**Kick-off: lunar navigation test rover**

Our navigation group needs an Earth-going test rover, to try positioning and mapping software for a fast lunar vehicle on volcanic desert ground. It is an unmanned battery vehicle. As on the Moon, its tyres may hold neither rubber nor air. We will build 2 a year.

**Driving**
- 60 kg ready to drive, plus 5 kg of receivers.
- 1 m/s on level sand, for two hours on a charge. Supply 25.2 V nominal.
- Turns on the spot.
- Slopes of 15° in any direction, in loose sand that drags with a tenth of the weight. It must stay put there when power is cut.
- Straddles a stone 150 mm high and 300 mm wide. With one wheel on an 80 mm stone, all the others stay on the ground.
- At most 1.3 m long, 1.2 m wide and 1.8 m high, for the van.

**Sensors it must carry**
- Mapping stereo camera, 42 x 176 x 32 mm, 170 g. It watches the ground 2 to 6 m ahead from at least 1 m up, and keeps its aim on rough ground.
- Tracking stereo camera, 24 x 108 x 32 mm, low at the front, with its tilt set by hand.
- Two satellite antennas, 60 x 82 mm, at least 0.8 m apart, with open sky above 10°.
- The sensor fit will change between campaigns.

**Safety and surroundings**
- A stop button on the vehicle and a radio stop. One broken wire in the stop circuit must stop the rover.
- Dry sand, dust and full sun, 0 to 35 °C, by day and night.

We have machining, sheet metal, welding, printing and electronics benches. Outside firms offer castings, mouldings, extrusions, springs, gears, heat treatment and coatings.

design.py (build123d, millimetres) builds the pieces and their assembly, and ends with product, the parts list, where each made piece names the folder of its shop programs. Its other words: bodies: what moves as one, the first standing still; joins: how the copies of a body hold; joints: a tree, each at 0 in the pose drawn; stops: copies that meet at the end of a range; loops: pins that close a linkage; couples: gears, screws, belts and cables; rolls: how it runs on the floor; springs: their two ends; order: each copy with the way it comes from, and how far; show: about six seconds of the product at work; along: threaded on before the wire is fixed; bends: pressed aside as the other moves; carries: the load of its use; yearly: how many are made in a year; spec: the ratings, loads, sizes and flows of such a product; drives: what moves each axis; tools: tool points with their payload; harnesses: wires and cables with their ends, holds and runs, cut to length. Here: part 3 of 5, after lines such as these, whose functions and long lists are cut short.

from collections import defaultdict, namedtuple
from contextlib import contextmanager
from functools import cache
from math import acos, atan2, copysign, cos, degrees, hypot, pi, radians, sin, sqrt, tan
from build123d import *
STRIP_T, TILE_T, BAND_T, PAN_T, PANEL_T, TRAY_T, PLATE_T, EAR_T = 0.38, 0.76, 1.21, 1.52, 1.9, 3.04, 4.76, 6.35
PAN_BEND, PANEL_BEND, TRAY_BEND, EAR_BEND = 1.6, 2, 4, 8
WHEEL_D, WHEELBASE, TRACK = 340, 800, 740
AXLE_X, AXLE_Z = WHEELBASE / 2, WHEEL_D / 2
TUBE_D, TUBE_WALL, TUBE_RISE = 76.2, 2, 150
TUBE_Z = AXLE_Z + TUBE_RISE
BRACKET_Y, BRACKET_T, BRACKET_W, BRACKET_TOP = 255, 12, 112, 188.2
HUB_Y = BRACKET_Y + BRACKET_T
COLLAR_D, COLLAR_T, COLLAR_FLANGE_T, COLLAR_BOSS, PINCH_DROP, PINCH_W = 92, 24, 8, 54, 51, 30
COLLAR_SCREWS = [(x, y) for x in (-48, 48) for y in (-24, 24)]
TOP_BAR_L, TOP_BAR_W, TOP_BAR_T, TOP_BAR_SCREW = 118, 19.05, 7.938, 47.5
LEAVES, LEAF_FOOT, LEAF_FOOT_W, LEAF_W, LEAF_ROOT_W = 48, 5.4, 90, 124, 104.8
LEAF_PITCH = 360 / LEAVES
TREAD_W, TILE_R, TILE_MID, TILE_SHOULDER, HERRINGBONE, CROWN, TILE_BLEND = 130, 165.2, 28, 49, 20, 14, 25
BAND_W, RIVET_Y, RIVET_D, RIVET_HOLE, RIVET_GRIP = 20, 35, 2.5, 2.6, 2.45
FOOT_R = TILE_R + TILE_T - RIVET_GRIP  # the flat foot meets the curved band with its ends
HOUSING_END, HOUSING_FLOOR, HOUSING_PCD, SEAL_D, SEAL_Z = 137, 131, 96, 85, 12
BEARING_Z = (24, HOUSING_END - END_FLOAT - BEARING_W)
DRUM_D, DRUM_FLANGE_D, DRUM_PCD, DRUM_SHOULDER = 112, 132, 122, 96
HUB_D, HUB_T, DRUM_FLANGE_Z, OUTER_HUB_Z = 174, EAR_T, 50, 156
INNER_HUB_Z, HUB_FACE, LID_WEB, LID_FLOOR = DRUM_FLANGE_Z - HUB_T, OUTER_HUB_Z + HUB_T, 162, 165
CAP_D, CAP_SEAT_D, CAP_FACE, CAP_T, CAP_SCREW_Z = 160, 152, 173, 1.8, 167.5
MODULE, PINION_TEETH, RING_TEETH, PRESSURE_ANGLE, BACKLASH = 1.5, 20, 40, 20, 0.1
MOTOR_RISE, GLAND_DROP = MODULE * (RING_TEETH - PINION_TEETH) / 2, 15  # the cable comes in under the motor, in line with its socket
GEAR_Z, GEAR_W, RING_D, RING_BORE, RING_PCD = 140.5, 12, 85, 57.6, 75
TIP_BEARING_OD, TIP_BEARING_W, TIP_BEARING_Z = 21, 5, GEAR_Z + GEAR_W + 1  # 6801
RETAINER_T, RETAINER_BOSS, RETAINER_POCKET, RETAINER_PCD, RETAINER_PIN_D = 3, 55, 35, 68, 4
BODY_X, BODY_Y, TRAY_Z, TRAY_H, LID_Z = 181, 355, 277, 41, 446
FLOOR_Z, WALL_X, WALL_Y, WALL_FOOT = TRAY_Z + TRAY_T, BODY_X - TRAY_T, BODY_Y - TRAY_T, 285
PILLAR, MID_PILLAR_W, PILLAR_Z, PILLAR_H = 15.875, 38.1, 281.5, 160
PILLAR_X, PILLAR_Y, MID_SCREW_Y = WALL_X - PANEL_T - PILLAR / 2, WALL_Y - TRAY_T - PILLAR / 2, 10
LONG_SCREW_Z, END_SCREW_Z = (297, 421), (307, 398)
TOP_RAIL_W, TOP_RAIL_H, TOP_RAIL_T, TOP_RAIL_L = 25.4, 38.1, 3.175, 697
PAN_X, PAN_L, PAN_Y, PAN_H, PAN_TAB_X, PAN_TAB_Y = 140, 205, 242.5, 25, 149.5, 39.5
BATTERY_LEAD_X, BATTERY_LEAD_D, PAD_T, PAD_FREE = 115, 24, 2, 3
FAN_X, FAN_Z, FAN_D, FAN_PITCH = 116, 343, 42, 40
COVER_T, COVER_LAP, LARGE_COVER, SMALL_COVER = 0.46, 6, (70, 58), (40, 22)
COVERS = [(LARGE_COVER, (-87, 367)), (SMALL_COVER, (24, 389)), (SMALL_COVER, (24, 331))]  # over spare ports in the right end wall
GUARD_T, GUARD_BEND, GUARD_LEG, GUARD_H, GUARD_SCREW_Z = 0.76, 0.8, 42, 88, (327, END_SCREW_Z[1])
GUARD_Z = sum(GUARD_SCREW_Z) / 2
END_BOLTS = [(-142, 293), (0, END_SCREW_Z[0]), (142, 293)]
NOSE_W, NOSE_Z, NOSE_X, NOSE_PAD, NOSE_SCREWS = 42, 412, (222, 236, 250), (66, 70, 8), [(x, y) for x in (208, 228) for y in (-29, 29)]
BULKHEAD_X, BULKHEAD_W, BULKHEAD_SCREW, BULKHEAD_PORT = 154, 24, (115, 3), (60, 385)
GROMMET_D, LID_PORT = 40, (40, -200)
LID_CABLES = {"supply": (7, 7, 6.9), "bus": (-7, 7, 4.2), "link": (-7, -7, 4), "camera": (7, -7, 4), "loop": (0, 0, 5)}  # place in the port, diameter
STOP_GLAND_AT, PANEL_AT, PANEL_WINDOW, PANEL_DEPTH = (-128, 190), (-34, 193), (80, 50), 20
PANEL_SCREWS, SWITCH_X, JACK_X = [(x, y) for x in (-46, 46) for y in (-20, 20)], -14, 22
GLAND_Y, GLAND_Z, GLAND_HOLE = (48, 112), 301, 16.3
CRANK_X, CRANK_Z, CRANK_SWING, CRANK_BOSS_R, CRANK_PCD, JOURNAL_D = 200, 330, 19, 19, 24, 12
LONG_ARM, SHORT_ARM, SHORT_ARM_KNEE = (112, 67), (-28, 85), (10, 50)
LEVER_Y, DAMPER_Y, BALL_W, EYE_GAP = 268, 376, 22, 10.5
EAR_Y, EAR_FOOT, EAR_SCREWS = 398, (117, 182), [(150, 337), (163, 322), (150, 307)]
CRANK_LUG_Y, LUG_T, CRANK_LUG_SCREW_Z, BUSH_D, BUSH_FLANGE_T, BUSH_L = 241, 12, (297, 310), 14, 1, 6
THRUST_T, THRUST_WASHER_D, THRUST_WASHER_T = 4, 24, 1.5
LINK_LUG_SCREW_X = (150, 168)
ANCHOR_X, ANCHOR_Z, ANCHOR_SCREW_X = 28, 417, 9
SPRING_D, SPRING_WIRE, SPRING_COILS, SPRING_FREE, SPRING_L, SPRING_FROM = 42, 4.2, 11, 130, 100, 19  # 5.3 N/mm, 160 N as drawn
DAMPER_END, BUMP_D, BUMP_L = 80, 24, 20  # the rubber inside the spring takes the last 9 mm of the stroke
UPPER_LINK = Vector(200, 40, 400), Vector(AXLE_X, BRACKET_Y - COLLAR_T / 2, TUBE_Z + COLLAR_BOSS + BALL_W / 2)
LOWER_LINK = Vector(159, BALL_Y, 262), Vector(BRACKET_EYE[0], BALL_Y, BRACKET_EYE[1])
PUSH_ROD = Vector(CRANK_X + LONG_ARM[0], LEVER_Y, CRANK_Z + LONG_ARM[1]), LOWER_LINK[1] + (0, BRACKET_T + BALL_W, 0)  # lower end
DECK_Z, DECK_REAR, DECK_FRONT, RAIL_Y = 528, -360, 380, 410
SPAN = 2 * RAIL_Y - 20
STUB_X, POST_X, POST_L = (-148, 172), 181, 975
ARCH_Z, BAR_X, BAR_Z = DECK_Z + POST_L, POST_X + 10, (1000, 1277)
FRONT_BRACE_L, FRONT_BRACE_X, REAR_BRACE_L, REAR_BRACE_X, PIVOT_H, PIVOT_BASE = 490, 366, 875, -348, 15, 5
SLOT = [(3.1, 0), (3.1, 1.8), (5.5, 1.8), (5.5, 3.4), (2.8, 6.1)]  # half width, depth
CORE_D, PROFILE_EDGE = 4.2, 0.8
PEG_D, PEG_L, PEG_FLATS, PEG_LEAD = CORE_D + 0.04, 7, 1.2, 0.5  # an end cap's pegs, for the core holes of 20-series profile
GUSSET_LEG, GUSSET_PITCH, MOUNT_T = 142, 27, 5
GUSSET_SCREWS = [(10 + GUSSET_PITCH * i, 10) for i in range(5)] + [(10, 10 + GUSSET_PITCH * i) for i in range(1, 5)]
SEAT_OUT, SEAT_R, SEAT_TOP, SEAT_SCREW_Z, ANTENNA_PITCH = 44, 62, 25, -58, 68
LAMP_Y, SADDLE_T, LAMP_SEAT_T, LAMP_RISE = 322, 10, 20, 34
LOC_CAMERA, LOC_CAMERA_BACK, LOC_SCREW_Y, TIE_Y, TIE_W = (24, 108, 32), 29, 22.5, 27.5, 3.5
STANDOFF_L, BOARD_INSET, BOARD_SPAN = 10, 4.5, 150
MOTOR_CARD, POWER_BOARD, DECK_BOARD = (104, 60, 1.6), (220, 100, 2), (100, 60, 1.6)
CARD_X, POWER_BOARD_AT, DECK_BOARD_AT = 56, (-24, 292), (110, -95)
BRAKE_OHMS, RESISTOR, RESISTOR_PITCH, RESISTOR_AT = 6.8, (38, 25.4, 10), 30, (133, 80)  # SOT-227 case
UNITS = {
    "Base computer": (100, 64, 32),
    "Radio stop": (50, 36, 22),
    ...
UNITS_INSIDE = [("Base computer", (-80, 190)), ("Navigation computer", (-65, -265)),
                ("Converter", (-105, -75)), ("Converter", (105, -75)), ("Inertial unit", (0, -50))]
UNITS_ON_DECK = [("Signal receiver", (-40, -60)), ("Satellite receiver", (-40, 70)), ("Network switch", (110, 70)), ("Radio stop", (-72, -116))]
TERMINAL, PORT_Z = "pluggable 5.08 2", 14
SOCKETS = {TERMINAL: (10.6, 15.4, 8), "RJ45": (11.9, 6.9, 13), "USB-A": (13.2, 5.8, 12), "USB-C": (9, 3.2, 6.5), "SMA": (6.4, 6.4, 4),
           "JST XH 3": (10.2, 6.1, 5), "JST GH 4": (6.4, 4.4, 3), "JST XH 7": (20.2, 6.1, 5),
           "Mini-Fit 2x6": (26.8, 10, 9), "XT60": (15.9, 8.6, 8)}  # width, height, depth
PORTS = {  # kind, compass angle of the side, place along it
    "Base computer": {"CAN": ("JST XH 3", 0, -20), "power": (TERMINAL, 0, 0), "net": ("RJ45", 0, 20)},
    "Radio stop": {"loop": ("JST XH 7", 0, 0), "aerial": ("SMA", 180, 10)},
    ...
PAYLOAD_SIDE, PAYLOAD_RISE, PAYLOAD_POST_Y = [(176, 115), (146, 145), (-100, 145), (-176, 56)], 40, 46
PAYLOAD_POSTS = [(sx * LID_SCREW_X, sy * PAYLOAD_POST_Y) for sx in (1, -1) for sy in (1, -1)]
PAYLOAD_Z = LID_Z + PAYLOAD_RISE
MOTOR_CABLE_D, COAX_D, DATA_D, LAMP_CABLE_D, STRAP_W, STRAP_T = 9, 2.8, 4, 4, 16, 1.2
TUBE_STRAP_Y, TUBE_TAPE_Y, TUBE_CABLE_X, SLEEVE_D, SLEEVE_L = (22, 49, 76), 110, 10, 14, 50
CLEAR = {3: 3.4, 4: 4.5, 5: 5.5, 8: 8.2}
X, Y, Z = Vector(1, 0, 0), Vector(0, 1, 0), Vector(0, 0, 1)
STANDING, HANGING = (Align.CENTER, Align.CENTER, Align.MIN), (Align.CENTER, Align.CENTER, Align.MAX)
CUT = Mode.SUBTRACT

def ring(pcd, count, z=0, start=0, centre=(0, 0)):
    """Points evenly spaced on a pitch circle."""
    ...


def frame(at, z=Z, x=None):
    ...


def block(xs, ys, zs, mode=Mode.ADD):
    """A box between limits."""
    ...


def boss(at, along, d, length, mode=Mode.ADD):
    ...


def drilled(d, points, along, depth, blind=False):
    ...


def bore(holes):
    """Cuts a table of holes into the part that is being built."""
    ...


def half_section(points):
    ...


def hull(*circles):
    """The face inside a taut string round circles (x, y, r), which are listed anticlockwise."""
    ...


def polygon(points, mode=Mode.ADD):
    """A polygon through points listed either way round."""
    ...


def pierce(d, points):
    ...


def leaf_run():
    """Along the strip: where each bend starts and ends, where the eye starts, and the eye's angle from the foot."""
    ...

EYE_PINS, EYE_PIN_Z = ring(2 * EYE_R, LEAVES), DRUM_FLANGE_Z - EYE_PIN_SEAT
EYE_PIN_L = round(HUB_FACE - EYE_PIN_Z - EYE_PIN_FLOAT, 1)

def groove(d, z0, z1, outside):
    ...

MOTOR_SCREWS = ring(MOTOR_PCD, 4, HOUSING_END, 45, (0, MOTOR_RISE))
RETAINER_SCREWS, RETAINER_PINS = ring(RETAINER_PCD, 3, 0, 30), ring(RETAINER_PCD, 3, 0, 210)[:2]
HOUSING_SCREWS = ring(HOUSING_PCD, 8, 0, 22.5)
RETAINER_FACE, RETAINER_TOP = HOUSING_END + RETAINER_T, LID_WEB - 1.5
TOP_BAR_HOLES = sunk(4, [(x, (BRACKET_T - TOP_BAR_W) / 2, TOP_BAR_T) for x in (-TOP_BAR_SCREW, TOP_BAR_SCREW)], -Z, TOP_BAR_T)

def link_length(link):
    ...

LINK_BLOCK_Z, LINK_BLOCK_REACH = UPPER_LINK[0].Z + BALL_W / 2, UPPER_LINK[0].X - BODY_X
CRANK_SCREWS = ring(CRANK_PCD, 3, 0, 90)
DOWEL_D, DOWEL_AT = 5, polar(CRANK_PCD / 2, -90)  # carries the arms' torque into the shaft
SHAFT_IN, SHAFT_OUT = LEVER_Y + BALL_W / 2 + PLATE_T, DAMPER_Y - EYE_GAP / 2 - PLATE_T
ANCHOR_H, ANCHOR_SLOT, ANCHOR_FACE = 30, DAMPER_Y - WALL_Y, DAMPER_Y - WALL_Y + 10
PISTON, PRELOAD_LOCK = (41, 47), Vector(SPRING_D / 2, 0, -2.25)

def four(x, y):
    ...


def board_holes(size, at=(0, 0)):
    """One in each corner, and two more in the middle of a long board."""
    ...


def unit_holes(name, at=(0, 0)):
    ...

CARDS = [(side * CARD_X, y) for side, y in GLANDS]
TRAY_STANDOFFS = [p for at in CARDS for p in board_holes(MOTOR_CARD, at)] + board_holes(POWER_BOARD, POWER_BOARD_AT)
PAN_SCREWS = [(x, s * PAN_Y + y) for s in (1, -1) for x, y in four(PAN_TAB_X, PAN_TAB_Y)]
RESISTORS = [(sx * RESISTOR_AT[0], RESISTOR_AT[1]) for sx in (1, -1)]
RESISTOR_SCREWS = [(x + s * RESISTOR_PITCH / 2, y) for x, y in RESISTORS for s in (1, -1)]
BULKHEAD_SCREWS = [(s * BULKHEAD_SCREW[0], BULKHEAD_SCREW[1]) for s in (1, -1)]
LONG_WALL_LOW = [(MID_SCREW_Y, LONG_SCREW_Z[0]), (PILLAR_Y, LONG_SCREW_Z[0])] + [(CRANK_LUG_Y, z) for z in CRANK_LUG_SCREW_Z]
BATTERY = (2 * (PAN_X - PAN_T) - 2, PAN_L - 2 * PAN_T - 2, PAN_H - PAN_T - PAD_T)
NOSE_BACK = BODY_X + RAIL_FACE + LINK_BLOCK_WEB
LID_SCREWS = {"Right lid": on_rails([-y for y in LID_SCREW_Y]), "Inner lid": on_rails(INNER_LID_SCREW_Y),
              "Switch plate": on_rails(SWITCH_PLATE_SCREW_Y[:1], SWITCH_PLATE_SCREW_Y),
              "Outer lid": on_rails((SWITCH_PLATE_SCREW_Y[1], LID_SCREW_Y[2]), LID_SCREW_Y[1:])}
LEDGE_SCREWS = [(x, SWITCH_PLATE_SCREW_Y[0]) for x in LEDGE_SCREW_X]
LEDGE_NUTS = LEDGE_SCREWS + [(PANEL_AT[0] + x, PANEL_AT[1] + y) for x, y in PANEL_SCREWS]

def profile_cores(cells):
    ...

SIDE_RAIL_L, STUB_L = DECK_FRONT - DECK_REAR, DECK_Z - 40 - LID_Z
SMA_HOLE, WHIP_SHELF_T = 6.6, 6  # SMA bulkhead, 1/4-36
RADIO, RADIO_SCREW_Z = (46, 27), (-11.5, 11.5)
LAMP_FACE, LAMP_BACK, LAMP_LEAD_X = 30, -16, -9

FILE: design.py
def make_clamp_lever():
    """Its stud runs along -z, and its handle toward x."""
    with BuildPart() as lever:
        revolve(half_section([(0, -30), (5, -30, 0.5), (5, 0), (10, 0), (10, 4), (13, 6), (13, 24, 2), (0, 24)]))
        with BuildSketch(Plane.XZ):
            add(hull((3, 18, 4), (37, 28, 3)))
        extrude(amount=4, both=True)
    return lever.part


def make_satellite_antenna():
    with BuildPart() as antenna:
        with BuildSketch():
            RectangleRounded(60, 82, 14)
            pierce(CLEAR[4], [(0, s * ANTENNA_PITCH / 2) for s in (1, -1)])
        extrude(amount=4)
        with BuildSketch(Plane.XY.offset(4)):
            RectangleRounded(60, 58, 14)
        extrude(amount=18.5, taper=14)
        fillet(antenna.edges().group_by(Axis.Z)[-1], 4)
        bore(drilled(18, [(0, s * ANTENNA_PITCH / 2, 4) for s in (1, -1)], Z, 20))  # scallops at the screws
    return antenna.part


def make_whip():
    with BuildPart() as whip:
        revolve(half_section([(0, -10), (6.35, -10), (6.35, 0), (10, 0), (10, 16), (0, 16)]))
        with Locations(Pos(0, 0, 14) * Rot(0, 12, 0)):
            Cone(5.5, 3.5, 90, align=STANDING)
        boss((0, -6, 15), Y, 7, 12)  # knuckle
    return whip.part


RADIO_ENDS = (-85, 130)
RADIO_PORT = frame((0, 0, RADIO_ENDS[0]), -Z, Y)


def make_radio():
    """Along z from its mounting thread, with two stick aerials."""
    with BuildPart() as radio:
        with BuildSketch(Plane.XY.offset(RADIO_ENDS[0])):
            RectangleRounded(RADIO[1], RADIO[0], 10)
        extrude(amount=RADIO_ENDS[1] - RADIO_ENDS[0])
        fillet(radio.edges().filter_by(Plane.XY), 6)
        for y, way in ((-12, (-0.45, -0.62, 0.75)), (12, (-0.6, 0.03, 0.8))):
            boss((3, y, RADIO_ENDS[1] - 4), Z, 12, 16)
            with Locations(frame((3, y, RADIO_ENDS[1] + 6), way)):
                Cone(5, 3.5, 115, align=STANDING)
        bore(drilled(4, [(RADIO[1] / 2, 0, 0)], -X, 7))
        socket("RJ45", RADIO_PORT)
    return radio.part


BATTERY_PORT = frame((BATTERY_LEAD_X, 0, PAD_T + 6), Z, Y)


def make_battery():
    """Seven by five 18650 cells lying flat; its socket lies in a boss that stands through the tray."""
    with BuildPart() as battery:
        Box(*BATTERY, align=HANGING)
        chamfer(battery.edges(), 2)
        boss((BATTERY_LEAD_X, 0, 0), Z, BATTERY_LEAD_D - 3, BATTERY_PORT.position.Z)
        socket("XT60", BATTERY_PORT)
        with Locations(BATTERY_PORT):
            Box(13.4, 6, SOCKETS["XT60"][2], align=HANGING)
        bore(drilled(3.5, [BATTERY_PORT.position + Y * y for y in (-3.6, 3.6)], -Z, 7))
    return battery.part


def port_mouth(unit, port):
    _, side, along = PORTS[unit][port]
    return Rot(0, 0, side) * frame((UNITS[unit][side // 90 % 2] / 2, along, PORT_Z), X, Y)


def socket(kind, mouth):
    with Locations(mouth):
        Box(*SOCKETS[kind], align=HANGING, mode=CUT)


def cased_unit(name, fins=0):
    """A case with its sockets, and a mounting ear at each end."""
    length, width, height = UNITS[name]
    with BuildPart() as unit:
        with BuildSketch():
            RectangleRounded(length, width, 3)
        extrude(amount=height)
        with BuildSketch():
            RectangleRounded(length + 24, width / 2, 3)
            pierce(CLEAR[3], unit_holes(name))
        extrude(amount=3)
        if fins:
            with Locations((0, 0, height)), GridLocations(length / (fins + 1), 0, fins, 1):
                Box(4, width, 8, mode=CUT)
        for port, (kind, *_) in PORTS[name].items():
            socket(kind, port_mouth(name, port))
    return unit.part


def make_base_computer():
    return cased_unit("Base computer", 9)


def make_navigation_computer():
    return cased_unit("Navigation computer", 13)


def make_converter():
    return cased_unit("Converter", 7)


def make_radio_stop():
    return cased_unit("Radio stop")


def make_inertial_unit():
    return cased_unit("Inertial unit")


def make_network_switch():
    return cased_unit("Network switch")


def make_satellite_receiver():
    return cased_unit("Satellite receiver")


def make_signal_receiver():
    return cased_unit("Signal receiver")


def make_fan():
    with BuildPart() as fan:
        with BuildSketch():
            RectangleRounded(50, 50, 4)
            pierce(3, four(FAN_PITCH / 2, FAN_PITCH / 2))
        extrude(amount=15)
        revolve(groove(22, 3, 15, 47), mode=CUT)
    return fan.part


def make_brake_resistor():
    """It lies on thermal paste, with the tray for its heat sink"""
    with BuildPart() as resistor:
        Box(*RESISTOR, align=STANDING)
        fillet(resistor.edges().filter_by(Axis.Z), 4)
        bore(drilled(10, ring(RESISTOR_PITCH, 2, 2), Z, RESISTOR[2]) + drilled(CLEAR[4], ring(RESISTOR_PITCH, 2), Z, 2))
    return resistor.part


def make_stop_button():
    with BuildPart() as button:
        revolve(half_section([(0, -36), (20, -36), (20, -14), (22, -14), (22, 0), (30, 0), (30, 6), (24, 6), (24, 10), (36, 10), (36, 30, 2), (0, 30)]))
    return button.part


def make_main_switch():
    """Its neck goes through the panel from behind."""
    with BuildPart() as switch:
        revolve(half_section([(0, -31), (40, -31, 2), (40, 0), (22, 0), (22, 9, 1), (0, 9)]))
        block((-10, 10), (-2.5, 2.5), (8, 24))
    return switch.part


def make_charging_socket():
    """An M12 power socket on an M16 x 1.5 neck, with its cap screwed on."""
    with BuildPart() as socket:
        revolve(half_section([(0, -14), (12, -14), (12, -9), (16, -9), (16, 0), (12, 0), (12, 6), (15, 6), (15, 17, 1), (0, 17)]))
        extrude(hexagon(18), 4)
    return socket.part


def make_lid_seal():
    """Slit to each hole, so that it closes round cables whose plugs are on"""
    with BuildPart() as seal:
        revolve(half_section([(0, -3), (GROMMET_D + 4, -3, 1), (GROMMET_D + 4, 0), (GROMMET_D, 0), (GROMMET_D, PANEL_T),
                              (GROMMET_D + 4, PANEL_T), (GROMMET_D + 4, PANEL_T + 3, 1), (0, PANEL_T + 3)]))
        bore([hole for x, y, d in LID_CABLES.values() for hole in drilled(d, [(x, y, -3)], Z, PANEL_T + 6)])
    return seal.part


def make_corner_seal():
    """Sealant in the relief between the tray's flanges, up to the walls' feet; the origin is the corner of the flat floor's underside"""
    with BuildPart() as seal:
        block((0, TRAY_BEND + 1), (0, TRAY_BEND + 1), (TRAY_T - 1.5, WALL_FOOT - TRAY_Z))
        block((0, TRAY_BEND - PANEL_T), (0, TRAY_BEND - PANEL_T), (PILLAR_Z - TRAY_Z, WALL_FOOT - TRAY_Z), CUT)
    return seal.part


def make_grommet():
    with BuildPart() as grommet:
        revolve(half_section([(GROMMET_D - 8, -2.5, 1), (GROMMET_D + 4, -2.5, 1), (GROMMET_D + 4, 0), (GROMMET_D, 0), (GROMMET_D, PANEL_T),
                              (GROMMET_D + 4, PANEL_T), (GROMMET_D + 4, PANEL_T + 2.5, 1), (GROMMET_D - 8, PANEL_T + 2.5, 1)]))
    return grommet.part


def make_gland(cable_d=MOTOR_CABLE_D):
    with BuildPart() as gland:
        revolve(half_section([(0, -8), (16, -8), (16, 0), (15.2, 0), (15.2, 5.5), (21.2, 5.5), (21.2, 19), (15.2, 25), (0, 25)]))
        extrude(hexagon(19), 3.5)
        boss((0, 0, -8), Z, cable_d + 0.2, 33, CUT)
    return gland.part


def make_payload_post():
    with BuildPart() as post:
        extrude(hexagon(8), PAYLOAD_RISE)
        boss((0, 0, 0), -Z, 4, 6)
        boss((0, 0, PAYLOAD_RISE), -Z, 4, 8, CUT)
    return post.part


def make_slot_nut():
    """Its origin lies in the profile's face, and x along the slot."""
    with BuildPart() as nut:
        with BuildSketch(Plane.YZ):
            side = [(2.95, -0.5), (2.95, -1.8), (5.2, -1.8), (5.2, -3.3), (3.2, -5.3)]
            polygon(side + [(-y, z) for y, z in side[::-1]])
        extrude(amount=5, both=True)
        boss((0, 0, 0), -Z, 5, 6, CUT)
    return nut.part


BRACKET_WALL, CORNER_BRACKET, SMALL_BRACKET = 3, (35, 22), (20, 12)  # leg, screw


def angle_bracket(leg, screw):
    """Legs along x and z, between two webs."""
    with BuildPart() as bracket:
        with BuildSketch(Plane.XZ):
            polygon([(0, 0), (leg, 0), (leg, BRACKET_WALL), (BRACKET_WALL, leg), (0, leg)])
        extrude(amount=9, both=True)
        block((BRACKET_WALL, leg), (-6.5, 6.5), (BRACKET_WALL, leg), CUT)
        for reach in range(14, leg, 6):  # ribs along the slope of both webs
            with Locations(*[frame((reach / 2, y, reach / 2), Y, X - Z) for y in (-9, 9)]):
                Box((reach - 7) * sqrt(2), 2, 1.6, mode=CUT)
        bore(drilled(CLEAR[5], [(screw, 0, 0)], Z, BRACKET_WALL) + drilled(CLEAR[5], [(0, 0, screw)], X, BRACKET_WALL))
    return bracket.part


def make_corner_bracket():
    return angle_bracket(*CORNER_BRACKET)


def make_small_bracket():
    return angle_bracket(*SMALL_BRACKET)


def make_pivot_half():
    """Half of a 20 x 20 pivot joint, about its bolt; two like halves interleave."""
    with BuildPart() as half:
        for y in (-7.5, 7.5):
            with BuildSketch(Plane.XZ.offset(-y)):
                Circle(8.5)
                Rectangle(17, PIVOT_H - 1, align=(Align.CENTER, Align.MAX))
                pierce(5.2, [(0, 0)])
            extrude(amount=2.5)
        block((-9, 9), (-10, 10), (-PIVOT_H, PIVOT_BASE - PIVOT_H))
        bore(drilled(CLEAR[5], [(0, 0, -PIVOT_H)], Z, PIVOT_BASE))
    return half.part


def make_end_cap():
    """The round peg holds the cap; the flat one keeps it from turning, and lets the pitch of the core holes stray."""
    with BuildPart() as cap:
        with BuildSketch():
            RectangleRounded(40, 20, 1.5)
        extrude(amount=3)
        cores = profile_cores(2)
        for core in cores:
            boss(core, -Z, PEG_D, PEG_L)
        chamfer(cap.edges().group_by(Axis.Z)[0], PEG_LEAD)
        for s in (1, -1):
            block([cores[1][0] + s * x for x in (PEG_FLATS / 2, PEG_D)], (-PEG_D, PEG_D), (-PEG_L, 0), CUT)
    return cap.part


def strap(circles, width=STRAP_W):
    """Hook-and-loop tape drawn taut round a bar and its cables."""
    with BuildPart() as tape:
        with BuildSketch():
            add(hull(*[(x, y, r + STRAP_T) for x, y, r in circles]))
            add(hull(*circles), mode=CUT)
        extrude(amount=width / 2, both=True)
    return tape.part


def bundle_place(cells, bundle):
    """Cables lie on a land beside the slots."""
    return 6.3 if cells == 1 else 0, 10 + bundle / 2


def make_strap(cells, bundle):
    corner = lambda sx, sy: (sx * (10 * cells - PROFILE_EDGE), sy * (10 - PROFILE_EDGE), PROFILE_EDGE)
    return strap([corner(1, 1), (*bundle_place(cells, bundle), bundle / 2), corner(-1, 1), corner(-1, -1), corner(1, -1)])


TUBE_CABLE_DROP = sqrt(((TUBE_D + MOTOR_CABLE_D) / 2) ** 2 - TUBE_CABLE_X**2)


def make_tube_strap():
    return strap([(0, 0, TUBE_D / 2)] + [(x, -TUBE_CABLE_DROP, MOTOR_CABLE_D / 2) for x in (-TUBE_CABLE_X, TUBE_CABLE_X)], 10)

def make_camera_tie():
    with BuildPart() as tie:
        with BuildSketch():
            RectangleRounded(LOC_CAMERA[0] + 2 * STRAP_T, LOC_CAMERA[2] + 2 * STRAP_T, STRAP_T)
            Rectangle(LOC_CAMERA[0], LOC_CAMERA[2], mode=CUT)
        extrude(amount=TIE_W / 2, both=True)
    return tie.part


def make_cable_sleeve():
    """Built about the bridge tube's axis, to whose underside it sticks."""
    with BuildPart() as sleeve:
        with BuildSketch():
            add(hull((0, 0, SLEEVE_D), (TUBE_CABLE_X, -TUBE_CABLE_DROP, SLEEVE_D / 2)))
            add(hull((0, 0, MOTOR_CABLE_D / 2), (TUBE_CABLE_X, -TUBE_CABLE_DROP, MOTOR_CABLE_D / 2)), mode=CUT)
            Circle(TUBE_D / 2, mode=CUT)
        extrude(amount=SLEEVE_L / 2, both=True)
    return sleeve.part


# ---------------------------------------------------------------- standard fasteners

def hexagon(across_flats, z=0):
    return Face(Wire.make_polygon(ring(across_flats / cos(radians(30)), 6, z)))


CAP_HEAD = {3: (5.5, 2.5), 4: (7, 3), 5: (8.5, 4), 8: (13, 6)}  # head, key
SMALL_KEY = {3: 2, 4: 2.5, 5: 3, 8: 5}
STANDARDS = {"Cap screw": "ISO4762", "Button screw": "ISO7380", "Sunk screw": "ISO10642", "Set screw": "ISO4026"}


def socket_screw(d, length, head, key, socket):
    top = head[-1][1]
    with BuildPart() as screw:
        revolve(half_section([(0, -length), (d, -length, 0.1 * d), *head, (0, top)]))
        extrude(hexagon(key, top - socket), socket, mode=CUT)
    return screw.part


def make_cap_screw(d, length):
    head, key = CAP_HEAD[d]
    return socket_screw(d, length, [(d, 0), (head, 0), (head, d, 0.1 * d)], key, 0.55 * d)


def make_button_screw(d, length):
    head = min(1.9 * d, 14)
    return socket_screw(d, length, [(d, 0), (head, 0), (head, 0.1 * d), (0.78 * head, 0.36 * d), (0.42 * head, 0.55 * d)], SMALL_KEY[d], 0.35 * d)


def make_sunk_screw(d, length):
    return socket_screw(d, length, [(d, -0.62 * d), (2.24 * d, 0)], SMALL_KEY[d], 0.44 * d)


def make_set_screw(d, length):
    return socket_screw(d, length, [(d, 0)], d / 2, length / 2)


def make_shoulder_screw():
    return socket_screw(6, 31, [(6, -20.02), (7.97, -20.02), (7.97, 0), (13, 0), (13, 5.5, 0.5)], 4, 3.3)


def hex_nut(d, across_flats, height, collar=0):
    with BuildPart() as nut:
        extrude(hexagon(across_flats), height)
        if collar:
            boss((0, 0, height), Z, 0.9 * across_flats, collar)
        boss((0, 0, 0), Z, d, height + collar, CUT)
    return nut.part


def bushing(d, steps):
    """A round part with a thread through it, from its outside as (diameter, z)."""
    with BuildPart() as part:
        revolve(half_section([(d, steps[0][1]), *steps, (d, steps[-1][1])]))
    return part.part


def clinch_nut(d, shank, outside, height):
    return bushing(d, [(shank, -0.9), (shank, 0), (outside, 0), (outside, height)])


def make_dowel(length):
    """A slotted spring pin as its hole closes it; it is 5.5 across when free."""
    with BuildPart() as dowel:
        revolve(half_section([(DOWEL_D - 2, 0), (DOWEL_D + 0.06, 0, 0.5), (DOWEL_D + 0.06, length, 0.5), (DOWEL_D - 2, length)]))
        block((0, DOWEL_D), (-0.1, 0.1), (0, length), CUT)
    return dowel.part


def make_retainer_pin():
    with BuildPart() as pin:
        revolve(half_section([(0, 0), (RETAINER_PIN_D, 0, 0.4), (RETAINER_PIN_D, 8, 0.4), (0, 8)]))
    return pin.part


def make_rivet():
    with BuildPart() as rivet:
        revolve(half_section([(0, -RIVET_GRIP - 1.5), (4.4, -RIVET_GRIP), (RIVET_D, -RIVET_GRIP), (RIVET_D, 0), (4.4, 0), (2.6, 1.2), (0, 1.5)]))
    return rivet.part


# ---------------------------------------------------------------- places and order of assembly
#
# Screws that have no lock nut carry a locking patch, except those of the lids and battery pans.

PLACES, BODIES = defaultdict(list), defaultdict(list)
JOINS, JOINTS, LOOPS, COUPLES, DRIVES, STOPS, SPRINGS, BENDS, TYRES = [], [], [], [], [], [], [], [], []
BENCH, RIDER, SLOTS, NAMED = [[]], ["body"], {}, {}
ENDS, SIDES = {1: "front", -1: "rear"}, {1: "left", -1: "right"}


def spot(place, *point):
    return (place * Pos(*point)).position


def way(place, direction):
    return spot(place, direction) - place.position


def plate(middle, x, y, t):
    """The place of a plate, from its middle plane."""
    return frame(middle - x.cross(y) * t / 2, x.cross(y), x)


def mirrored(sx, sy):
    """Carries a point of the front left corner to another corner."""
    return lambda *p: Vector(sx * Vector(*p).X, sy * Vector(*p).Y, Vector(*p).Z)


def lay(piece, place, body=None):
    PLACES[piece].append(place)
    name = f"{piece}-{len(PLACES[piece])}"
    BODIES[body or RIDER[-1]].append(name)
    return name


def step(names, comes=None, travel=40, **how):
    BENCH[-1].append({"put": names, **({"from": comes, "travel": travel} if comes is not None else {}), **how})
    return names


def put(piece, places, comes=None, travel=40, join=None, **how):
    """One step of assembly, for one place or a list of them."""
    names = step([lay(piece, place) for place in (places if isinstance(places, list) else [places])], comes, travel, **how)
    JOINS.extend([name, *join] for name in names if join)
    return names if isinstance(places, list) else names[0]


def fit(piece, points, comes, travel=None, join=None, by_way_of=()):
    """Screws, nuts and the like, which go in along their axis."""
    places, travel = [frame(p, comes) for p in points], travel or int(piece.rpartition("x")[2]) + 2
    return put(piece, places, path=[comes * travel, *by_way_of]) if by_way_of else put(piece, places, comes, travel, join)


@contextmanager
def group(name, comes=None, travel=40, **how):
    BENCH.append([])
    yield
    steps = BENCH.pop()
    BENCH[-1].append({"group": name, "steps": steps})
    step([f"@{name}"], comes, travel, **how)


@contextmanager
def riding(body):
    RIDER.append(body)
    yield
    RIDER.pop()


def joint(name, kind, on, at, axis, moves=None, **more):
    JOINTS.append({"name": name, "type": kind, "on": on, "moves": moves or name, "at": at, "axis": axis, **more})


def mount_board(piece, size, at, base_z, turn=0):
    name = put(piece, Location((*at, base_z + STANDOFF_L), (0, 0, turn)), Z, 200)
    fit("Button screw M3x6", [(*p, base_z + STANDOFF_L + size[2]) for p in board_holes(size, at)], Z)
    return name


def mount_units(units, z):
    for name, at in units:
        put(name, Pos(*at, z), Z, 200)
    fit("Button screw M3x6", [(*p, z + 3) for unit in units for p in unit_holes(*unit)], Z)


def build_body():
    tray = put("Tray", Pos(0, 0, TRAY_Z))
    put("Standoff", [Pos(*p, TRAY_Z) for p in TRAY_STANDOFFS], -Z, 15, (tray, "press"))
    fit("Clinch nut M5", [(*p, FLOOR_Z) for at in EAR_SCREWS for p in four(*at)], Z, 10, (tray, "press"))
    fit("Clinch nut M4", [(*p, FLOOR_Z) for p in PAN_SCREWS], Z, 10, (tray, "press"))
    fit("Clinch nut M4", [(*p, TRAY_Z) for p in RESISTOR_SCREWS], -Z, 10, (tray, "press"))
    lug_y, rail_nuts = BRACKET_Y + LUG_T / 2, sum(LID_SCREWS.values(), PAYLOAD_POSTS)
    put("Link lug", [plate(Vector(x, y, LOWER_LINK[0].Z), X, Z, LUG_T) for x, y in four(LOWER_LINK[0].X, lug_y)], -Z)
    fit("Cap screw M5x12", [(*p, FLOOR_Z) for x in LINK_LUG_SCREW_X for p in four(x, lug_y)], Z)
    for sx in ENDS:
        out = X * sx
        with group(f"{ENDS[sx]} wall", Z, 60):
            put("Middle pillar", Pos(sx * PILLAR_X, 0, PILLAR_Z))
            put("Bay wall", [plate(out * (WALL_X - PANEL_T / 2), Y * sy, Z, PANEL_T) for sy in SIDES], out)
            with group(f"{ENDS[sx]} top rail", path=[Z * 4, out * 40]):
                rail = put("Top rail", plate(out * (WALL_X + TOP_RAIL_T) + Z * LID_Z, -out, -Z, 0))
                fit("Clinch nut M4", [(x, y, LID_Z - TOP_RAIL_T) for x, y in rail_nuts if x * sx > 0], -Z, 10, (rail, "press"))
            put("Link block", frame(out * BODY_X + Z * LINK_BLOCK_Z, Z, out), out)
            if sx > 0:
                with group("nose", out):
                    nose = put("Nose bracket", frame(X * NOSE_BACK, X, Y))
                    fit("Clinch nut M3", [(*p, LID_Z - PAN_T) for p in NOSE_SCREWS], -Z, 10, (nose, "press"))
                    put("Nose pad", Pos(0, 0, LID_Z), Z)
                    fit("Button screw M3x8", [(*p, LID_Z + NOSE_PAD[2] / 2) for p in NOSE_SCREWS], Z)
            fit("Cap screw M5x30", [(sx * (NOSE_BACK + PAN_T * (sx > 0)), sy * MID_SCREW_Y, LONG_SCREW_Z[1]) for sy in SIDES], out)
            put("Corner pillar", [Pos(sx * PILLAR_X, sy * PILLAR_Y, PILLAR_Z) for sy in SIDES], -out)
            fit("Button screw M5x16", [(sx * (WALL_X + TOP_RAIL_T), sy * PILLAR_Y, LONG_SCREW_Z[1]) for sy in SIDES], out)
        fit("Button screw M5x16", [(sx * BODY_X, sy * y, z) for sy in SIDES for y, z in LONG_WALL_LOW[:2]], out)
        NAMED["body glands", sx] = fit("Gland", [(sx * BODY_X, y, GLAND_Z) for y in GLAND_Y], out, 20)
        fit("Gland nut", [(sx * (WALL_X - PANEL_T), y, GLAND_Z) for y in GLAND_Y], -out, 40, by_way_of=[Z * 200])
        for sy in SIDES:
            with group(f"{ENDS[sx]} {SIDES[sy]} crank lug", out):
                lug = put("Crank lug", plate(Vector(sx * CRANK_X, sy * CRANK_LUG_Y, CRANK_Z), out, Z, LUG_T))
                fit("Bush", [(sx * CRANK_X, sy * (CRANK_LUG_Y + LUG_T / 2), CRANK_Z)], Y * sy, 15, (lug, "press"))
        fit("Cap screw M5x12", [(sx * (WALL_X - PANEL_T), sy * y, z) for sy in SIDES for y, z in LONG_WALL_LOW[2:]], -out, 50, by_way_of=[Z * 200])
    for sy in SIDES:
        out, inside = Y * sy, sy * (WALL_Y - TRAY_T)
        with group(f"{SIDES[sy]} end wall", Z, 180):
            wall = put(f"{SIDES[sy].title()} end wall", frame(Y * inside, out, X * -sy))
            for size, (x, z) in COVERS * (sy < 0):
                put("Large cover" if size == LARGE_COVER else "Small cover", frame((x, -WALL_Y, z), out, X), out, 10, (wall, "glue"))
            NAMED["anchor", sy] = put("Damper anchor", plate(out * WALL_Y + Z * ANCHOR_Z, X * sy, out, ANCHOR_H), out)
            fit("Cap screw M5x12", [(s * ANCHOR_SCREW_X, inside, ANCHOR_Z) for s in ENDS], -out)
            NAMED["fan", sy] = put("Fan", frame((FAN_X, inside, FAN_Z), -out, X), -out)  # the left one blows in, the right one out
            fit("Sunk screw M3x10", [(FAN_X + x, sy * WALL_Y, FAN_Z + z) for x, z in four(FAN_PITCH / 2, FAN_PITCH / 2)], out)
        fit("Button screw M5x16", [(sx * PILLAR_X, sy * BODY_Y, END_SCREW_Z[0]) for sx in ENDS], out)
        fit("Button screw M5x12", [(x, sy * BODY_Y, z) for x, z in END_BOLTS], out)
        fit("Lock nut M5", [(x, inside, z) for x, z in END_BOLTS], -out, 15)
        put("Corner guard", [frame((0, sy * (WALL_Y + GUARD_T), GUARD_Z), -out, X * sx) for sx in ENDS], out, 50)
        fit("Button screw M5x16", [(sx * PILLAR_X, sy * (WALL_Y + GUARD_T), z) for sx in ENDS for z in GUARD_SCREW_Z], out)
        put("Battery pad", Pos(0, sy * PAN_Y, TRAY_Z - PAD_FREE), -Z, join=(tray, "glue"))
        NAMED["battery", sy] = put("Battery", Pos(0, sy * PAN_Y, TRAY_Z - PAD_T), -Z)
        put("Battery pan", Pos(0, sy * PAN_Y, TRAY_Z - PAN_H), -Z, 60)
    fit("Button screw M4x8", [(*p, TRAY_Z - PAN_T) for p in PAN_SCREWS], -Z)
    put("Corner seal", [frame((sx * (WALL_X - TRAY_BEND), sy * (WALL_Y - TRAY_BEND), TRAY_Z), Z, X * sx if sx == sy else Y * sy) for sx in ENDS for sy in SIDES],
        join=(tray, "glue"), in_place="poured")
    put("Bulkhead", frame((0, -BULKHEAD_W / 2, (LID_Z + FLOOR_Z) / 2), Y, -X), Z, 200)
    fit("Grommet", [(s * BULKHEAD_PORT[0], -BULKHEAD_W / 2, BULKHEAD_PORT[1]) for s in ENDS], Y, 10)
    fit("Button screw M3x5", [(*p, FLOOR_Z + PANEL_T) for p in BULKHEAD_SCREWS], Z, 20, by_way_of=[Y * 40, Z * 200])
    put("Brake resistor", [Pos(*p, FLOOR_Z) for p in RESISTORS], Z, 200)
    fit("Button screw M4x8", [(*p, FLOOR_Z + 2) for p in RESISTOR_SCREWS], Z)
    NAMED["cards"] = [mount_board("Motor card", MOTOR_CARD, at, TRAY_Z, 0 if at[0] > 0 else 180) for at in CARDS]
    mount_board("Power board", POWER_BOARD, POWER_BOARD_AT, TRAY_Z)
    mount_units(UNITS_INSIDE, FLOOR_Z)


def build_crank(sx, sy):
    """The bell crank of one corner, and the damper that it squeezes."""
    corner, at, out = f"{ENDS[sx]} {SIDES[sy]}", mirrored(sx, sy), Y * sy
    crank, axis = f"{corner} crank", frame(at(CRANK_X, 0, CRANK_Z), out, X * -sy)
    with riding(crank), group(crank, out, 200):
        shaft = put("Crank shaft", axis)
        for arm, face, gap, toward, screw, dowel in (("Long arm", SHAFT_IN, BALL_W, -1, 40, 40), ("Short arm", SHAFT_OUT, EYE_GAP, 1, 30, 28)):
            put(arm, plate(at(CRANK_X, face + toward * PLATE_T / 2, CRANK_Z), X * sx, Z, PLATE_T), out * toward, 60)
            put(f"{arm} spacer", axis * Pos(0, 0, face + toward * (PLATE_T + gap / 2) - gap / 2), out * toward, 60)
            put(arm, plate(at(CRANK_X, face + toward * (1.5 * PLATE_T + gap), CRANK_Z), X * sx, Z, PLATE_T), out * toward, 60)
            stack = face + toward * (2 * PLATE_T + gap)
            fit(f"Dowel {DOWEL_D}x{dowel}", [spot(axis, DOWEL_AT + Z * (stack - toward * dowel))], out * toward, join=(shaft, "press"))
            fit(f"Button screw M5x{screw}", [spot(axis, p + Z * stack) for p in CRANK_SCREWS], out * toward)
            put("Thrust ring", frame(spot(axis, Z * (stack + toward * THRUST_T)), out * -toward), out * toward, 30)
    fit("Thrust washer", [at(CRANK_X, EAR_Y - EAR_T - THRUST_WASHER_T, CRANK_Z)], out, 15)
    with group(f"{corner} ear", out, 110):
        ear = put("Pivot ear a" if sx == sy else "Pivot ear b", frame(out * EAR_Y, -out, X * sy))
        fit("Bush", [at(CRANK_X, EAR_Y, CRANK_Z)], out, 15, (ear, "press"))
    fit("Cap screw M5x12", [at(*p, TRAY_Z - EAR_T) for p in EAR_SCREWS], -Z)
    inner, outer = at(ANCHOR_X, DAMPER_Y, ANCHOR_Z), at(CRANK_X + SHORT_ARM[0], DAMPER_Y, CRANK_Z + SHORT_ARM[1])
    along, damper, rod = (outer - inner).normalized(), f"{corner} damper", f"{corner} damper rod"
    line = frame(inner, along, Y.cross(along))
    with riding(damper), group(damper, path=[Z * -30, out * 70]):
        *pair, rubber = step([lay("Damper body", line), lay("Damper rod", line, rod), lay("Bump rubber", line * Pos(0, 0, SPRING_FROM + SPRING_L - 3 - BUMP_L), rod)])
        spring, = step([lay("Coil spring", line * Pos(0, 0, SPRING_FROM), "body")], -along, 140)
        put("Preload ring", line * Pos(0, 0, SPRING_FROM), -along)
        fit("Set screw M3x8", [spot(line, PRELOAD_LOCK + (-1, 0, SPRING_FROM))], way(line, X))
    fit("Shoulder screw", [inner + out * 10], out, 35)
    with riding(crank):
        fit("Lock nut M6", [at(CRANK_X + SHORT_ARM[0], SHAFT_OUT, outer.Z)], -out, 3)
        BENCH[-1][-1].update({"from": X * sx, "travel": 40})
        fit("Shoulder screw", [outer + out * (EYE_GAP / 2 + PLATE_T)], out, 35)
    # The rover's weight balances the spring; nothing clamps the crank
    joint(crank, "hinge", "body", at(CRANK_X, LEVER_Y, CRANK_Z), Y * -sx, range=[-CRANK_SWING, CRANK_SWING], holds_by=[spring, pair[1]])
    joint(damper, "hinge", "body", inner, Y)
    joint(rod, "slide", damper, inner + along * PISTON[0], along)
    LOOPS.append({"between": [rod, crank], "at": outer, "axis": Y})
    STOPS.extend({"joint": crank, "at": s * CRANK_SWING, "between": pair} for s in ENDS)
    BENDS.append([rubber, pair[0]])
    SPRINGS.append({"copy": spring, "from": [damper, inner + along * SPRING_FROM], "to": [rod, inner + along * (SPRING_FROM + SPRING_L)]})


def build_link(name, piece, link, at, axis, bodies):
    """A rod with a rod end and a jam nut at each end; each ball rides with the bolt that clamps it."""
    a, b = at(link[0]), at(link[1])
    along, setback = (b - a).normalized(), ((b - a).length - round(link_length(link))) / 2
    line = frame(a, along, axis.cross(along))
    with riding(name), group(name, at(X), 120):
        step([lay("Rod end", line), lay("Rod end ball", frame(a, axis), bodies[0])])
        put("Jam nut", line * Pos(0, 0, setback - 4), along, 25)
        put(piece, line * Pos(0, 0, setback), along, 25)
        put("Jam nut", frame(b - along * setback, along, axis.cross(along)), along, 25)
        step([lay("Rod end", frame(b, -along, axis.cross(along))), lay("Rod end ball", frame(b, axis), bodies[1])], along, 25)
    joint(name, "ball", bodies[0], a, along)
    if link is LOWER_LINK and a.Y > 0:  # the bridge hangs on all six links alike; the tree of joints names one
        joint(bodies[1], "ball", name, b, X)
    else:
        LOOPS.append({"between": [name, bodies[1]], "at": b, "axis": axis, "type": "ball"})


def build_tyre(centre):
    """Bands, leaves and tiles are riveted together in a jig."""
    seats = [Pos(centre) * Rot(0, LEAF_PITCH * i - leaf_run()[2], 0) for i in range(LEAVES)]
    put("Spring leaf", [seat * Pos(0, 0, FOOT_R) for seat in seats])
    for s in SIDES:
        put("Tread band", seats[0] * frame(Y * s * RIVET_Y, Y, Z), Y * s, 70)
    tiles = []
    for seat in seats:
        tiles.append(put("Tread tile", seat * Pos(0, 0, TILE_R), way(seat, Z), 8))
        put("Rivet", [seat * Pos(0, s * RIVET_Y, TILE_R + TILE_T) for s in SIDES], way(seat, Z), 8)
    return tiles


def build_wheel(sx, sy):
    """Wheel and drive come off as one by eight screws: with its gland slack, the cover slides back along the cable and lays the plug bare."""
    corner, bridge, out = f"{ENDS[sx]} {SIDES[sy]}", RIDER[-1], Y * sy
    wheel, pinion = f"{corner} wheel", f"{corner} pinion"
    hub = frame((sx * AXLE_X, sy * HUB_Y, AXLE_Z), out, X * -sy)
    on_shaft, on_hub = lambda z: hub * Pos(0, MOTOR_RISE, z), lambda points: [spot(hub, p) for p in points]

    def bearing(z, comes):
        _, outer = step([lay("Bearing inner ring", hub * Pos(0, 0, z), bridge), lay("Bearing outer ring", hub * Pos(0, 0, z), wheel)], comes)
        JOINS.append([outer, drum, "press"])

    with group(wheel, out, 30):
        housing = put("Motor housing", hub)
        fit("Retainer pin", on_hub(p + Z * (RETAINER_FACE - 8.5) for p in RETAINER_PINS), out, 12, (housing, "press"))
        drive = NAMED["motor", sx, sy] = step([lay("Gearmotor", on_shaft(HOUSING_FLOOR)), lay("Gearmotor shaft", on_shaft(HOUSING_FLOOR), pinion)], -out, 175)
        fit("Sunk screw M4x12", on_hub(MOTOR_SCREWS), out)
        with riding(wheel), group(f"{corner} drum", out, 160):
            drum = put("Drum", hub)
            bearing(BEARING_Z[0], -out)
            put("Shaft seal", hub * Pos(0, 0, SEAL_Z), -out, 20, (drum, "press"))
            put("Inner hub", hub * Pos(0, 0, INNER_HUB_Z), -out, 50)
            fit("Button screw M4x12", on_hub(ring(DRUM_PCD, 6, INNER_HUB_Z)), -out)
        bearing(BEARING_Z[1], out)
        with riding(pinion):
            small = put("Pinion", on_shaft(GEAR_Z), out, 25)
        with group(f"{corner} retainer", out, 30):
            retainer, tip = put("Bearing retainer", hub), on_shaft(TIP_BEARING_Z)
            _, outer = step([lay("Tip bearing inner ring", tip, pinion), lay("Tip bearing outer ring", tip)], -out, 25)
            JOINS.append([outer, retainer, "press"])
        fit("Sunk screw M4x10", on_hub(p + Z * RETAINER_FACE for p in RETAINER_SCREWS), out)
        with riding(wheel):
            put("Wear ring", hub * Pos(0, 0, DRUM_FLANGE_Z), out, 120)
            with group(f"{corner} tyre", out, 140):
                TYRES.append([wheel, *build_tyre((sx * AXLE_X, sy * TRACK / 2, AXLE_Z))])
            put("Wear ring", hub * Pos(0, 0, OUTER_HUB_Z - STRIP_T), out, 30)
            put("Outer hub", hub * Pos(0, 0, OUTER_HUB_Z), out, 30)
            fit("Eye pin", on_hub(p + Z * EYE_PIN_Z for p in EYE_PINS), out, EYE_PIN_L + 10)  # dry, each along a wire that lines up its eyes
            with group(f"{corner} gear lid", out, 30):
                put("Gear lid", hub)
                large = put("Ring gear", hub * Pos(0, 0, GEAR_Z), -out)  # packed with grease
                fit("Cap screw M4x20", on_hub(ring(RING_PCD, 6, LID_FLOOR)), out)
            fit("Cap screw M4x16", on_hub(ring(DRUM_PCD, 6, LID_FLOOR)), out)
            put("Hub cap", hub, out)
            for p in ring(CAP_D - 0.1, 3, 0, 30):
                fit("Set screw M4x4", on_hub([p + Z * CAP_SCREW_Z]), way(hub, p.normalized()))
    inside = -BRACKET_T - PLATE_T
    put("Hub cover", hub * Pos(0, 0, inside), -out)  # cover and gland are threaded on the cable before its plug's housing goes on
    fit("Sunk screw M5x25", on_hub(p + Z * inside for p in HOUSING_SCREWS), -out)
    NAMED["hub gland", sx, sy] = fit("Gland", on_hub([(0, -GLAND_DROP, inside)]), -out, 20)[0]
    joint(wheel, "hinge", bridge, (sx * AXLE_X, sy * TRACK / 2, AXLE_Z), Y)
    joint(pinion, "hinge", bridge, on_shaft(HOUSING_FLOOR).position, Y)
    COUPLES.append({"follows": pinion, "drive": wheel, "ratio": RING_TEETH / PINION_TEETH, "between": [small, large]})
    # 0.21 N m at 6 A and 6000 rpm, through 43:1 and 2:1 at 70 %. The card allows 15 A, which turns the rover on the spot, and
    # lowers that as the winding's thermistor warms. The brake holds 26 N m, and 10 degrees ask for 5.
    # The Hall sensors count 42 steps a turn of the motor, one for each 0.3 of travel.
    DRIVES.append({"joint": wheel, "by": drive, "rated": 12, "peak": 30, "speed": 418, "brake": True})


def build_bridge(sx):
    bridge = f"{ENDS[sx]} bridge"
    for sy in SIDES:
        corner, at, out = f"{ENDS[sx]} {SIDES[sy]}", mirrored(sx, sy), Y * sy
        build_crank(sx, sy)
        build_link(f"{corner} lower link", "Lower link", LOWER_LINK, at, Y, ("body", bridge))
        fit("Button screw M8x35", [at(LOWER_LINK[0]) - out * BALL_W / 2], -out)
        build_link(f"{corner} upper link", "Upper link", UPPER_LINK, at, Z, ("body", bridge))
        fit("Button screw M8x40", [at(UPPER_LINK[0]) - Z * BALL_W / 2], -Z)
        build_link(f"{corner} push rod", "Push rod", PUSH_ROD, at, Y, (f"{corner} crank", bridge))
        with riding(f"{corner} crank"):
            fit("Button screw M8x45", [at(PUSH_ROD[0]) + out * (BALL_W / 2 + PLATE_T)], out)
            fit("Lock nut M8", [at(PUSH_ROD[0]) - out * (BALL_W / 2 + PLATE_T)], -out, 20)
    with riding(bridge):
        with group(bridge, X * sx, 250):
            NAMED["tube", sx] = tube = put("Bridge tube", Pos(sx * AXLE_X, 0, TUBE_Z))
            for sy in SIDES:
                at, out = mirrored(sx, sy), Y * sy
                collar = frame(at(AXLE_X, BRACKET_Y, TUBE_Z), -out, X * sy)
                put("Tube collar", collar, out, 50, (tube, "clamp"))
                fit("Cap screw M5x30", [spot(collar, PINCH_W / 2, -PINCH_DROP, COLLAR_T / 2)], X * sy)
                put("Drop bracket", plate(at(AXLE_X, BRACKET_Y + BRACKET_T / 2, AXLE_Z), X * sx, Z, BRACKET_T), out)
                fit("Cap screw M5x20", [spot(collar, *p, -BRACKET_T) for p in COLLAR_SCREWS], out)
                top = frame(at(AXLE_X, BRACKET_Y + TOP_BAR_W / 2, AXLE_Z + BRACKET_TOP), Z, X * sy)
                put("Top bar", top, Z)
                fit("Sunk screw M4x14", [spot(top, hole.at) for hole in TOP_BAR_HOLES], Z)
        for sy in SIDES:
            fit("Cap screw M8x70", [mirrored(sx, sy)(LOWER_LINK[1] - Y * BALL_W / 2)], Y * -sy)
            fit("Lock nut M8", [mirrored(sx, sy)(PUSH_ROD[1] + Y * BALL_W / 2)], Y * sy, 20)
        fit("Button screw M8x40", [mirrored(sx, sy)(UPPER_LINK[1]) + Z * BALL_W / 2 for sy in SIDES], Z)
        for sy in SIDES:
            build_wheel(sx, sy)


def screw_down(lid):
    fit("Button screw M4x8", [(*p, LID_Z + PANEL_T) for p in LID_SCREWS[lid]], Z)


def build_lids():
    top, under, lids = LID_Z + PANEL_T, LID_Z - PAN_T, Pos(0, 0, LID_Z)
    panel = Pos(*PANEL_AT, top)
    with group("switch plate", Z, 80):
        ledge = put("Lid ledge", Pos(0, 0, under))
        fit("Clinch nut M3", [(*p, under) for p in LEDGE_NUTS], -Z, 10, (ledge, "press"))
        put("Switch plate", lids, Z)
        fit("Button screw M3x6", [(*p, top) for p in LEDGE_SCREWS], Z)
        NAMED["stop gland"] = fit("Stop gland", [(*STOP_GLAND_AT, under)], -Z, 20)[0]  # hangs, so that its cable leaves low
        fit("Gland nut", [(*STOP_GLAND_AT, top)], Z, 15)
        put("Switch panel", panel, Z)
        fit("Button screw M3x10", [spot(panel, *p, 3) for p in PANEL_SCREWS], Z)
        put("Charging socket", panel * Pos(JACK_X, 0, -PANEL_DEPTH), Z, 60)
        fit("Gland nut", [spot(panel, JACK_X, 0, -PANEL_DEPTH - 3)], -Z, 45)
        put("Main switch", panel * Pos(SWITCH_X, 0, -PANEL_DEPTH - 3), -Z)
        fit("Panel nut", [spot(panel, SWITCH_X, 0, -PANEL_DEPTH)], Z, 45)
    screw_down("Switch plate")
    with group("right lid", Z, 80):
        put("Right lid", lids)
        put("Lid seal", Pos(*LID_PORT, LID_Z), Z, 10)
    screw_down("Right lid")
    fit("Payload post", [(*p, LID_Z) for p in PAYLOAD_POSTS], Z, 10)
    with group("payload", Z):
        shelf = put("Payload plate", Pos(0, 0, PAYLOAD_Z))
        put("Standoff", [Pos(*p, PAYLOAD_Z) for p in board_holes(DECK_BOARD, DECK_BOARD_AT)], -Z, 15, (shelf, "press"))
        mount_board("Deck board", DECK_BOARD, DECK_BOARD_AT, PAYLOAD_Z)
        mount_units(UNITS_ON_DECK, PAYLOAD_Z + TRAY_T)
    fit("Button screw M4x8", [(*p, PAYLOAD_Z + TRAY_T) for p in PAYLOAD_POSTS], Z)


def close_left_bay():
    """These two lids go on last of all, the way they come off for service."""
    for name, path in (("Inner lid", [Z * (PAYLOAD_RISE - 5), Y * 160, Z * 120]), ("Outer lid", [Z * 150])):
        put(name, Pos(0, 0, LID_Z), path=path)
        screw_down(name)


def slotted(piece, length, place, comes=None, travel=60):
    """A profile, into whose end its slot nuts are slid before it is fitted."""
    with group(f"{piece.lower()} {len(PLACES[piece]) + 1} with nuts", comes, travel):
        name = put(piece, place)
        SLOTS[name] = step([], way(place, Z), length + 10), way(place, Z)
    return name


def slot_screws(bar, points, comes, grip=MOUNT_T, by_way_of=()):
    nuts, along = SLOTS[bar]
    nuts.extend(lay("Slot nut", frame(p, comes, along)) for p in points)
    fit(f"Button screw M5x{grip + 5}", [Vector(p) + comes * grip for p in points], comes, by_way_of=by_way_of)


def bracket(at, bar_a, face_a, bar_b, face_b, piece="Corner bracket"):
    screw = (CORNER_BRACKET if piece == "Corner bracket" else SMALL_BRACKET)[1]
    put(piece, frame(at, face_a, face_b), (face_a + face_b).normalized(), 30)
    aside = face_a.cross(face_b)
    clear = [(face_a + face_b) * 14, aside * copysign(80, aside.dot(Vector(at)))]
    slot_screws(bar_a, [Vector(at) + face_b * screw], face_a, BRACKET_WALL, clear)
    slot_screws(bar_b, [Vector(at) + face_a * screw], face_b, BRACKET_WALL, clear)


def pivot_foot(bar, face, up, riser=0):
    put("Pivot half", frame(face + up * (riser + PIVOT_H), up, Y.cross(up)), up)
    slot_screws(bar, [face], up, riser + PIVOT_BASE)
    return face + up * (riser + PIVOT_H)


def pivot_head(pin, toward):
    """The other half, screwed to the end of a brace or the foot of a lamp."""
    put("Pivot half", frame(pin, toward, toward.cross(Y)), toward)
    fit("Button screw M5x12", [pin + toward * (PIVOT_BASE - PIVOT_H)], toward, 35)


def pivot_bolts(pins, out, handle=None):
    if handle is None:
        fit("Button screw M5x30", [pin + out * 10 for pin in pins], out)
    else:
        put("Clamp lever", [frame(pin + out * 10, out, handle) for pin in pins], out)
    fit("Lock nut M5", [pin - out * 10 for pin in pins], -out, 12)


def build_deck():
    middle = DECK_Z - 20
    with group("deck", Z, 120):
        NAMED["rear rail"] = put("Rear rail", frame((DECK_REAR + 10, -SPAN / 2, middle), Y, Z))
        for sy in SIDES:
            fit("Button screw M5x12", [(DECK_REAR + 10, sy * (SPAN / 2 + SLOT[1][1]), middle + z) for z in (-10, 10)], Y * sy)
            NAMED["side rail", sy] = slotted("Side rail", SIDE_RAIL_L, frame((DECK_REAR, sy * RAIL_Y, middle), X, Z * -sy), X)
        front = NAMED["front rail"] = slotted("Cross rail", SPAN, frame((DECK_FRONT - 10, -SPAN / 2, middle), Y, Z), X)
        for sy in SIDES:
            rail = NAMED["side rail", sy]
            for z in (-10, 10):
                bracket((DECK_FRONT - 20, sy * SPAN / 2, middle + z), front, -X, rail, Y * -sy)
            put("End cap", frame((DECK_FRONT, sy * RAIL_Y, middle), X, Z), X, 15, (rail, "press"))
            for x in STUB_X:
                stub = slotted("Stub", STUB_L, Pos(x, sy * RAIL_Y, LID_Z), -Z)
                for s in ENDS:
                    bracket((x + 20 * s, sy * RAIL_Y, DECK_Z - 40), rail, -Z, stub, X * s)
    fit("Cap screw M5x12", [(x + core, sy * RAIL_Y, LID_Z - TRAY_T) for sy in SIDES for x in STUB_X for core in (-10, 10)], -Z)


def build_brace(sy, piece, length, foot_x, face):
    out, rail, post = Y * sy, NAMED["side rail", sy], NAMED["post", sy]
    low = pivot_foot(rail, Vector(foot_x, sy * RAIL_Y, DECK_Z), Z)
    rise = sqrt((length + 2 * PIVOT_H) ** 2 - (POST_X + face * (20 + PIVOT_H) - foot_x) ** 2)
    high = pivot_foot(post, Vector(POST_X + face * 20, low.Y, low.Z + rise), X * face)
    along = (high - low).normalized()
    line = frame(low + along * PIVOT_H, along, Y.cross(along))
    with group(f"{SIDES[sy]} {piece.lower()}", way(line, X * face), 60):
        name = put(piece, line) if face > 0 else slotted(piece, length, line)
        pivot_head(low, -along)
        pivot_head(high, along)
    pivot_bolts([low, high], out)
    return name, line

def build_arch():
    for sy in SIDES:
        post = NAMED["post", sy] = slotted("Post", POST_L, Pos(POST_X, sy * RAIL_Y, DECK_Z), Z)
        for s in ENDS:
            bracket((POST_X + 20 * s, sy * RAIL_Y, DECK_Z), NAMED["side rail", sy], Z, post, X * s)
    for z in BAR_Z:
        bar = NAMED["bar", z] = slotted("Crossbar", SPAN, frame((BAR_X, -SPAN / 2, z), Y, X), X)
        for sy in SIDES:
            bracket((BAR_X, sy * SPAN / 2, z + 10), bar, Z, NAMED["post", sy], Y * -sy, "Small bracket")
    top = NAMED["top bar"] = slotted("Cross rail", SPAN, frame((POST_X, -SPAN / 2, ARCH_Z - 10), Y, X), Z)
    for sy in SIDES:
        post, out = NAMED["post", sy], Y * sy
        for s in ENDS:
            corner = Vector(POST_X + 20 * s, sy * (RAIL_Y + 10), ARCH_Z)
            put("Gusset", plate(corner + X * s * MOUNT_T / 2, -out, -Z, MOUNT_T), X * s)
            for bar, on_post in ((post, True), (top, False)):
                slot_screws(bar, [corner - out * u - Z * v for u, v in GUSSET_SCREWS if (u < 20) == on_post], X * s)
        seat = frame((POST_X, sy * (RAIL_Y + 10), ARCH_Z), Z, X * sy)
        holes = [spot(seat, 0, SEAT_OUT + s * ANTENNA_PITCH / 2, SEAT_TOP) for s in ENDS]
        name = put("Antenna seat", seat, out)
        slot_screws(post, [spot(seat, x, 0, SEAT_SCREW_Z) for x in (-10, 10)], out, 7)
        fit("Insert", holes, Z, 10, (name, "press"))  # knurled and melted in
        NAMED["antenna", sy] = put("Satellite antenna", seat * Pos(0, SEAT_OUT, SEAT_TOP), Z)
        fit("Button screw M4x10", [p + Z * 4 for p in holes], Z)
        build_brace(sy, "Front brace", FRONT_BRACE_L, FRONT_BRACE_X, 1)
        NAMED["brace", sy] = build_brace(sy, "Rear brace", REAR_BRACE_L, REAR_BRACE_X, -1)


def build_lamp(name, bar, face, riser, lever, handle):
    pin = pivot_foot(bar, face, Z, riser)
    foot = pin + Z * PIVOT_H
    with group(f"{name} lamp", Z):
        lamp, _ = step([lay("Lamp", Pos(foot)), lay("Lamp lens", frame(foot + (LAMP_FACE - 3, 0, LAMP_RISE), X))])
        pivot_head(pin, -Z)
    pivot_bolts([pin], lever, handle)
    NAMED["lamp", name] = lamp, foot + Z * LAMP_RISE


def build_whip(name, at, leans):
    NAMED["whip", name] = put("Whip", frame(at, Z, leans), Z, 15), at - Z * 10
    fit("Aerial nut", [at - Z * WHIP_SHELF_T], -Z, 10)
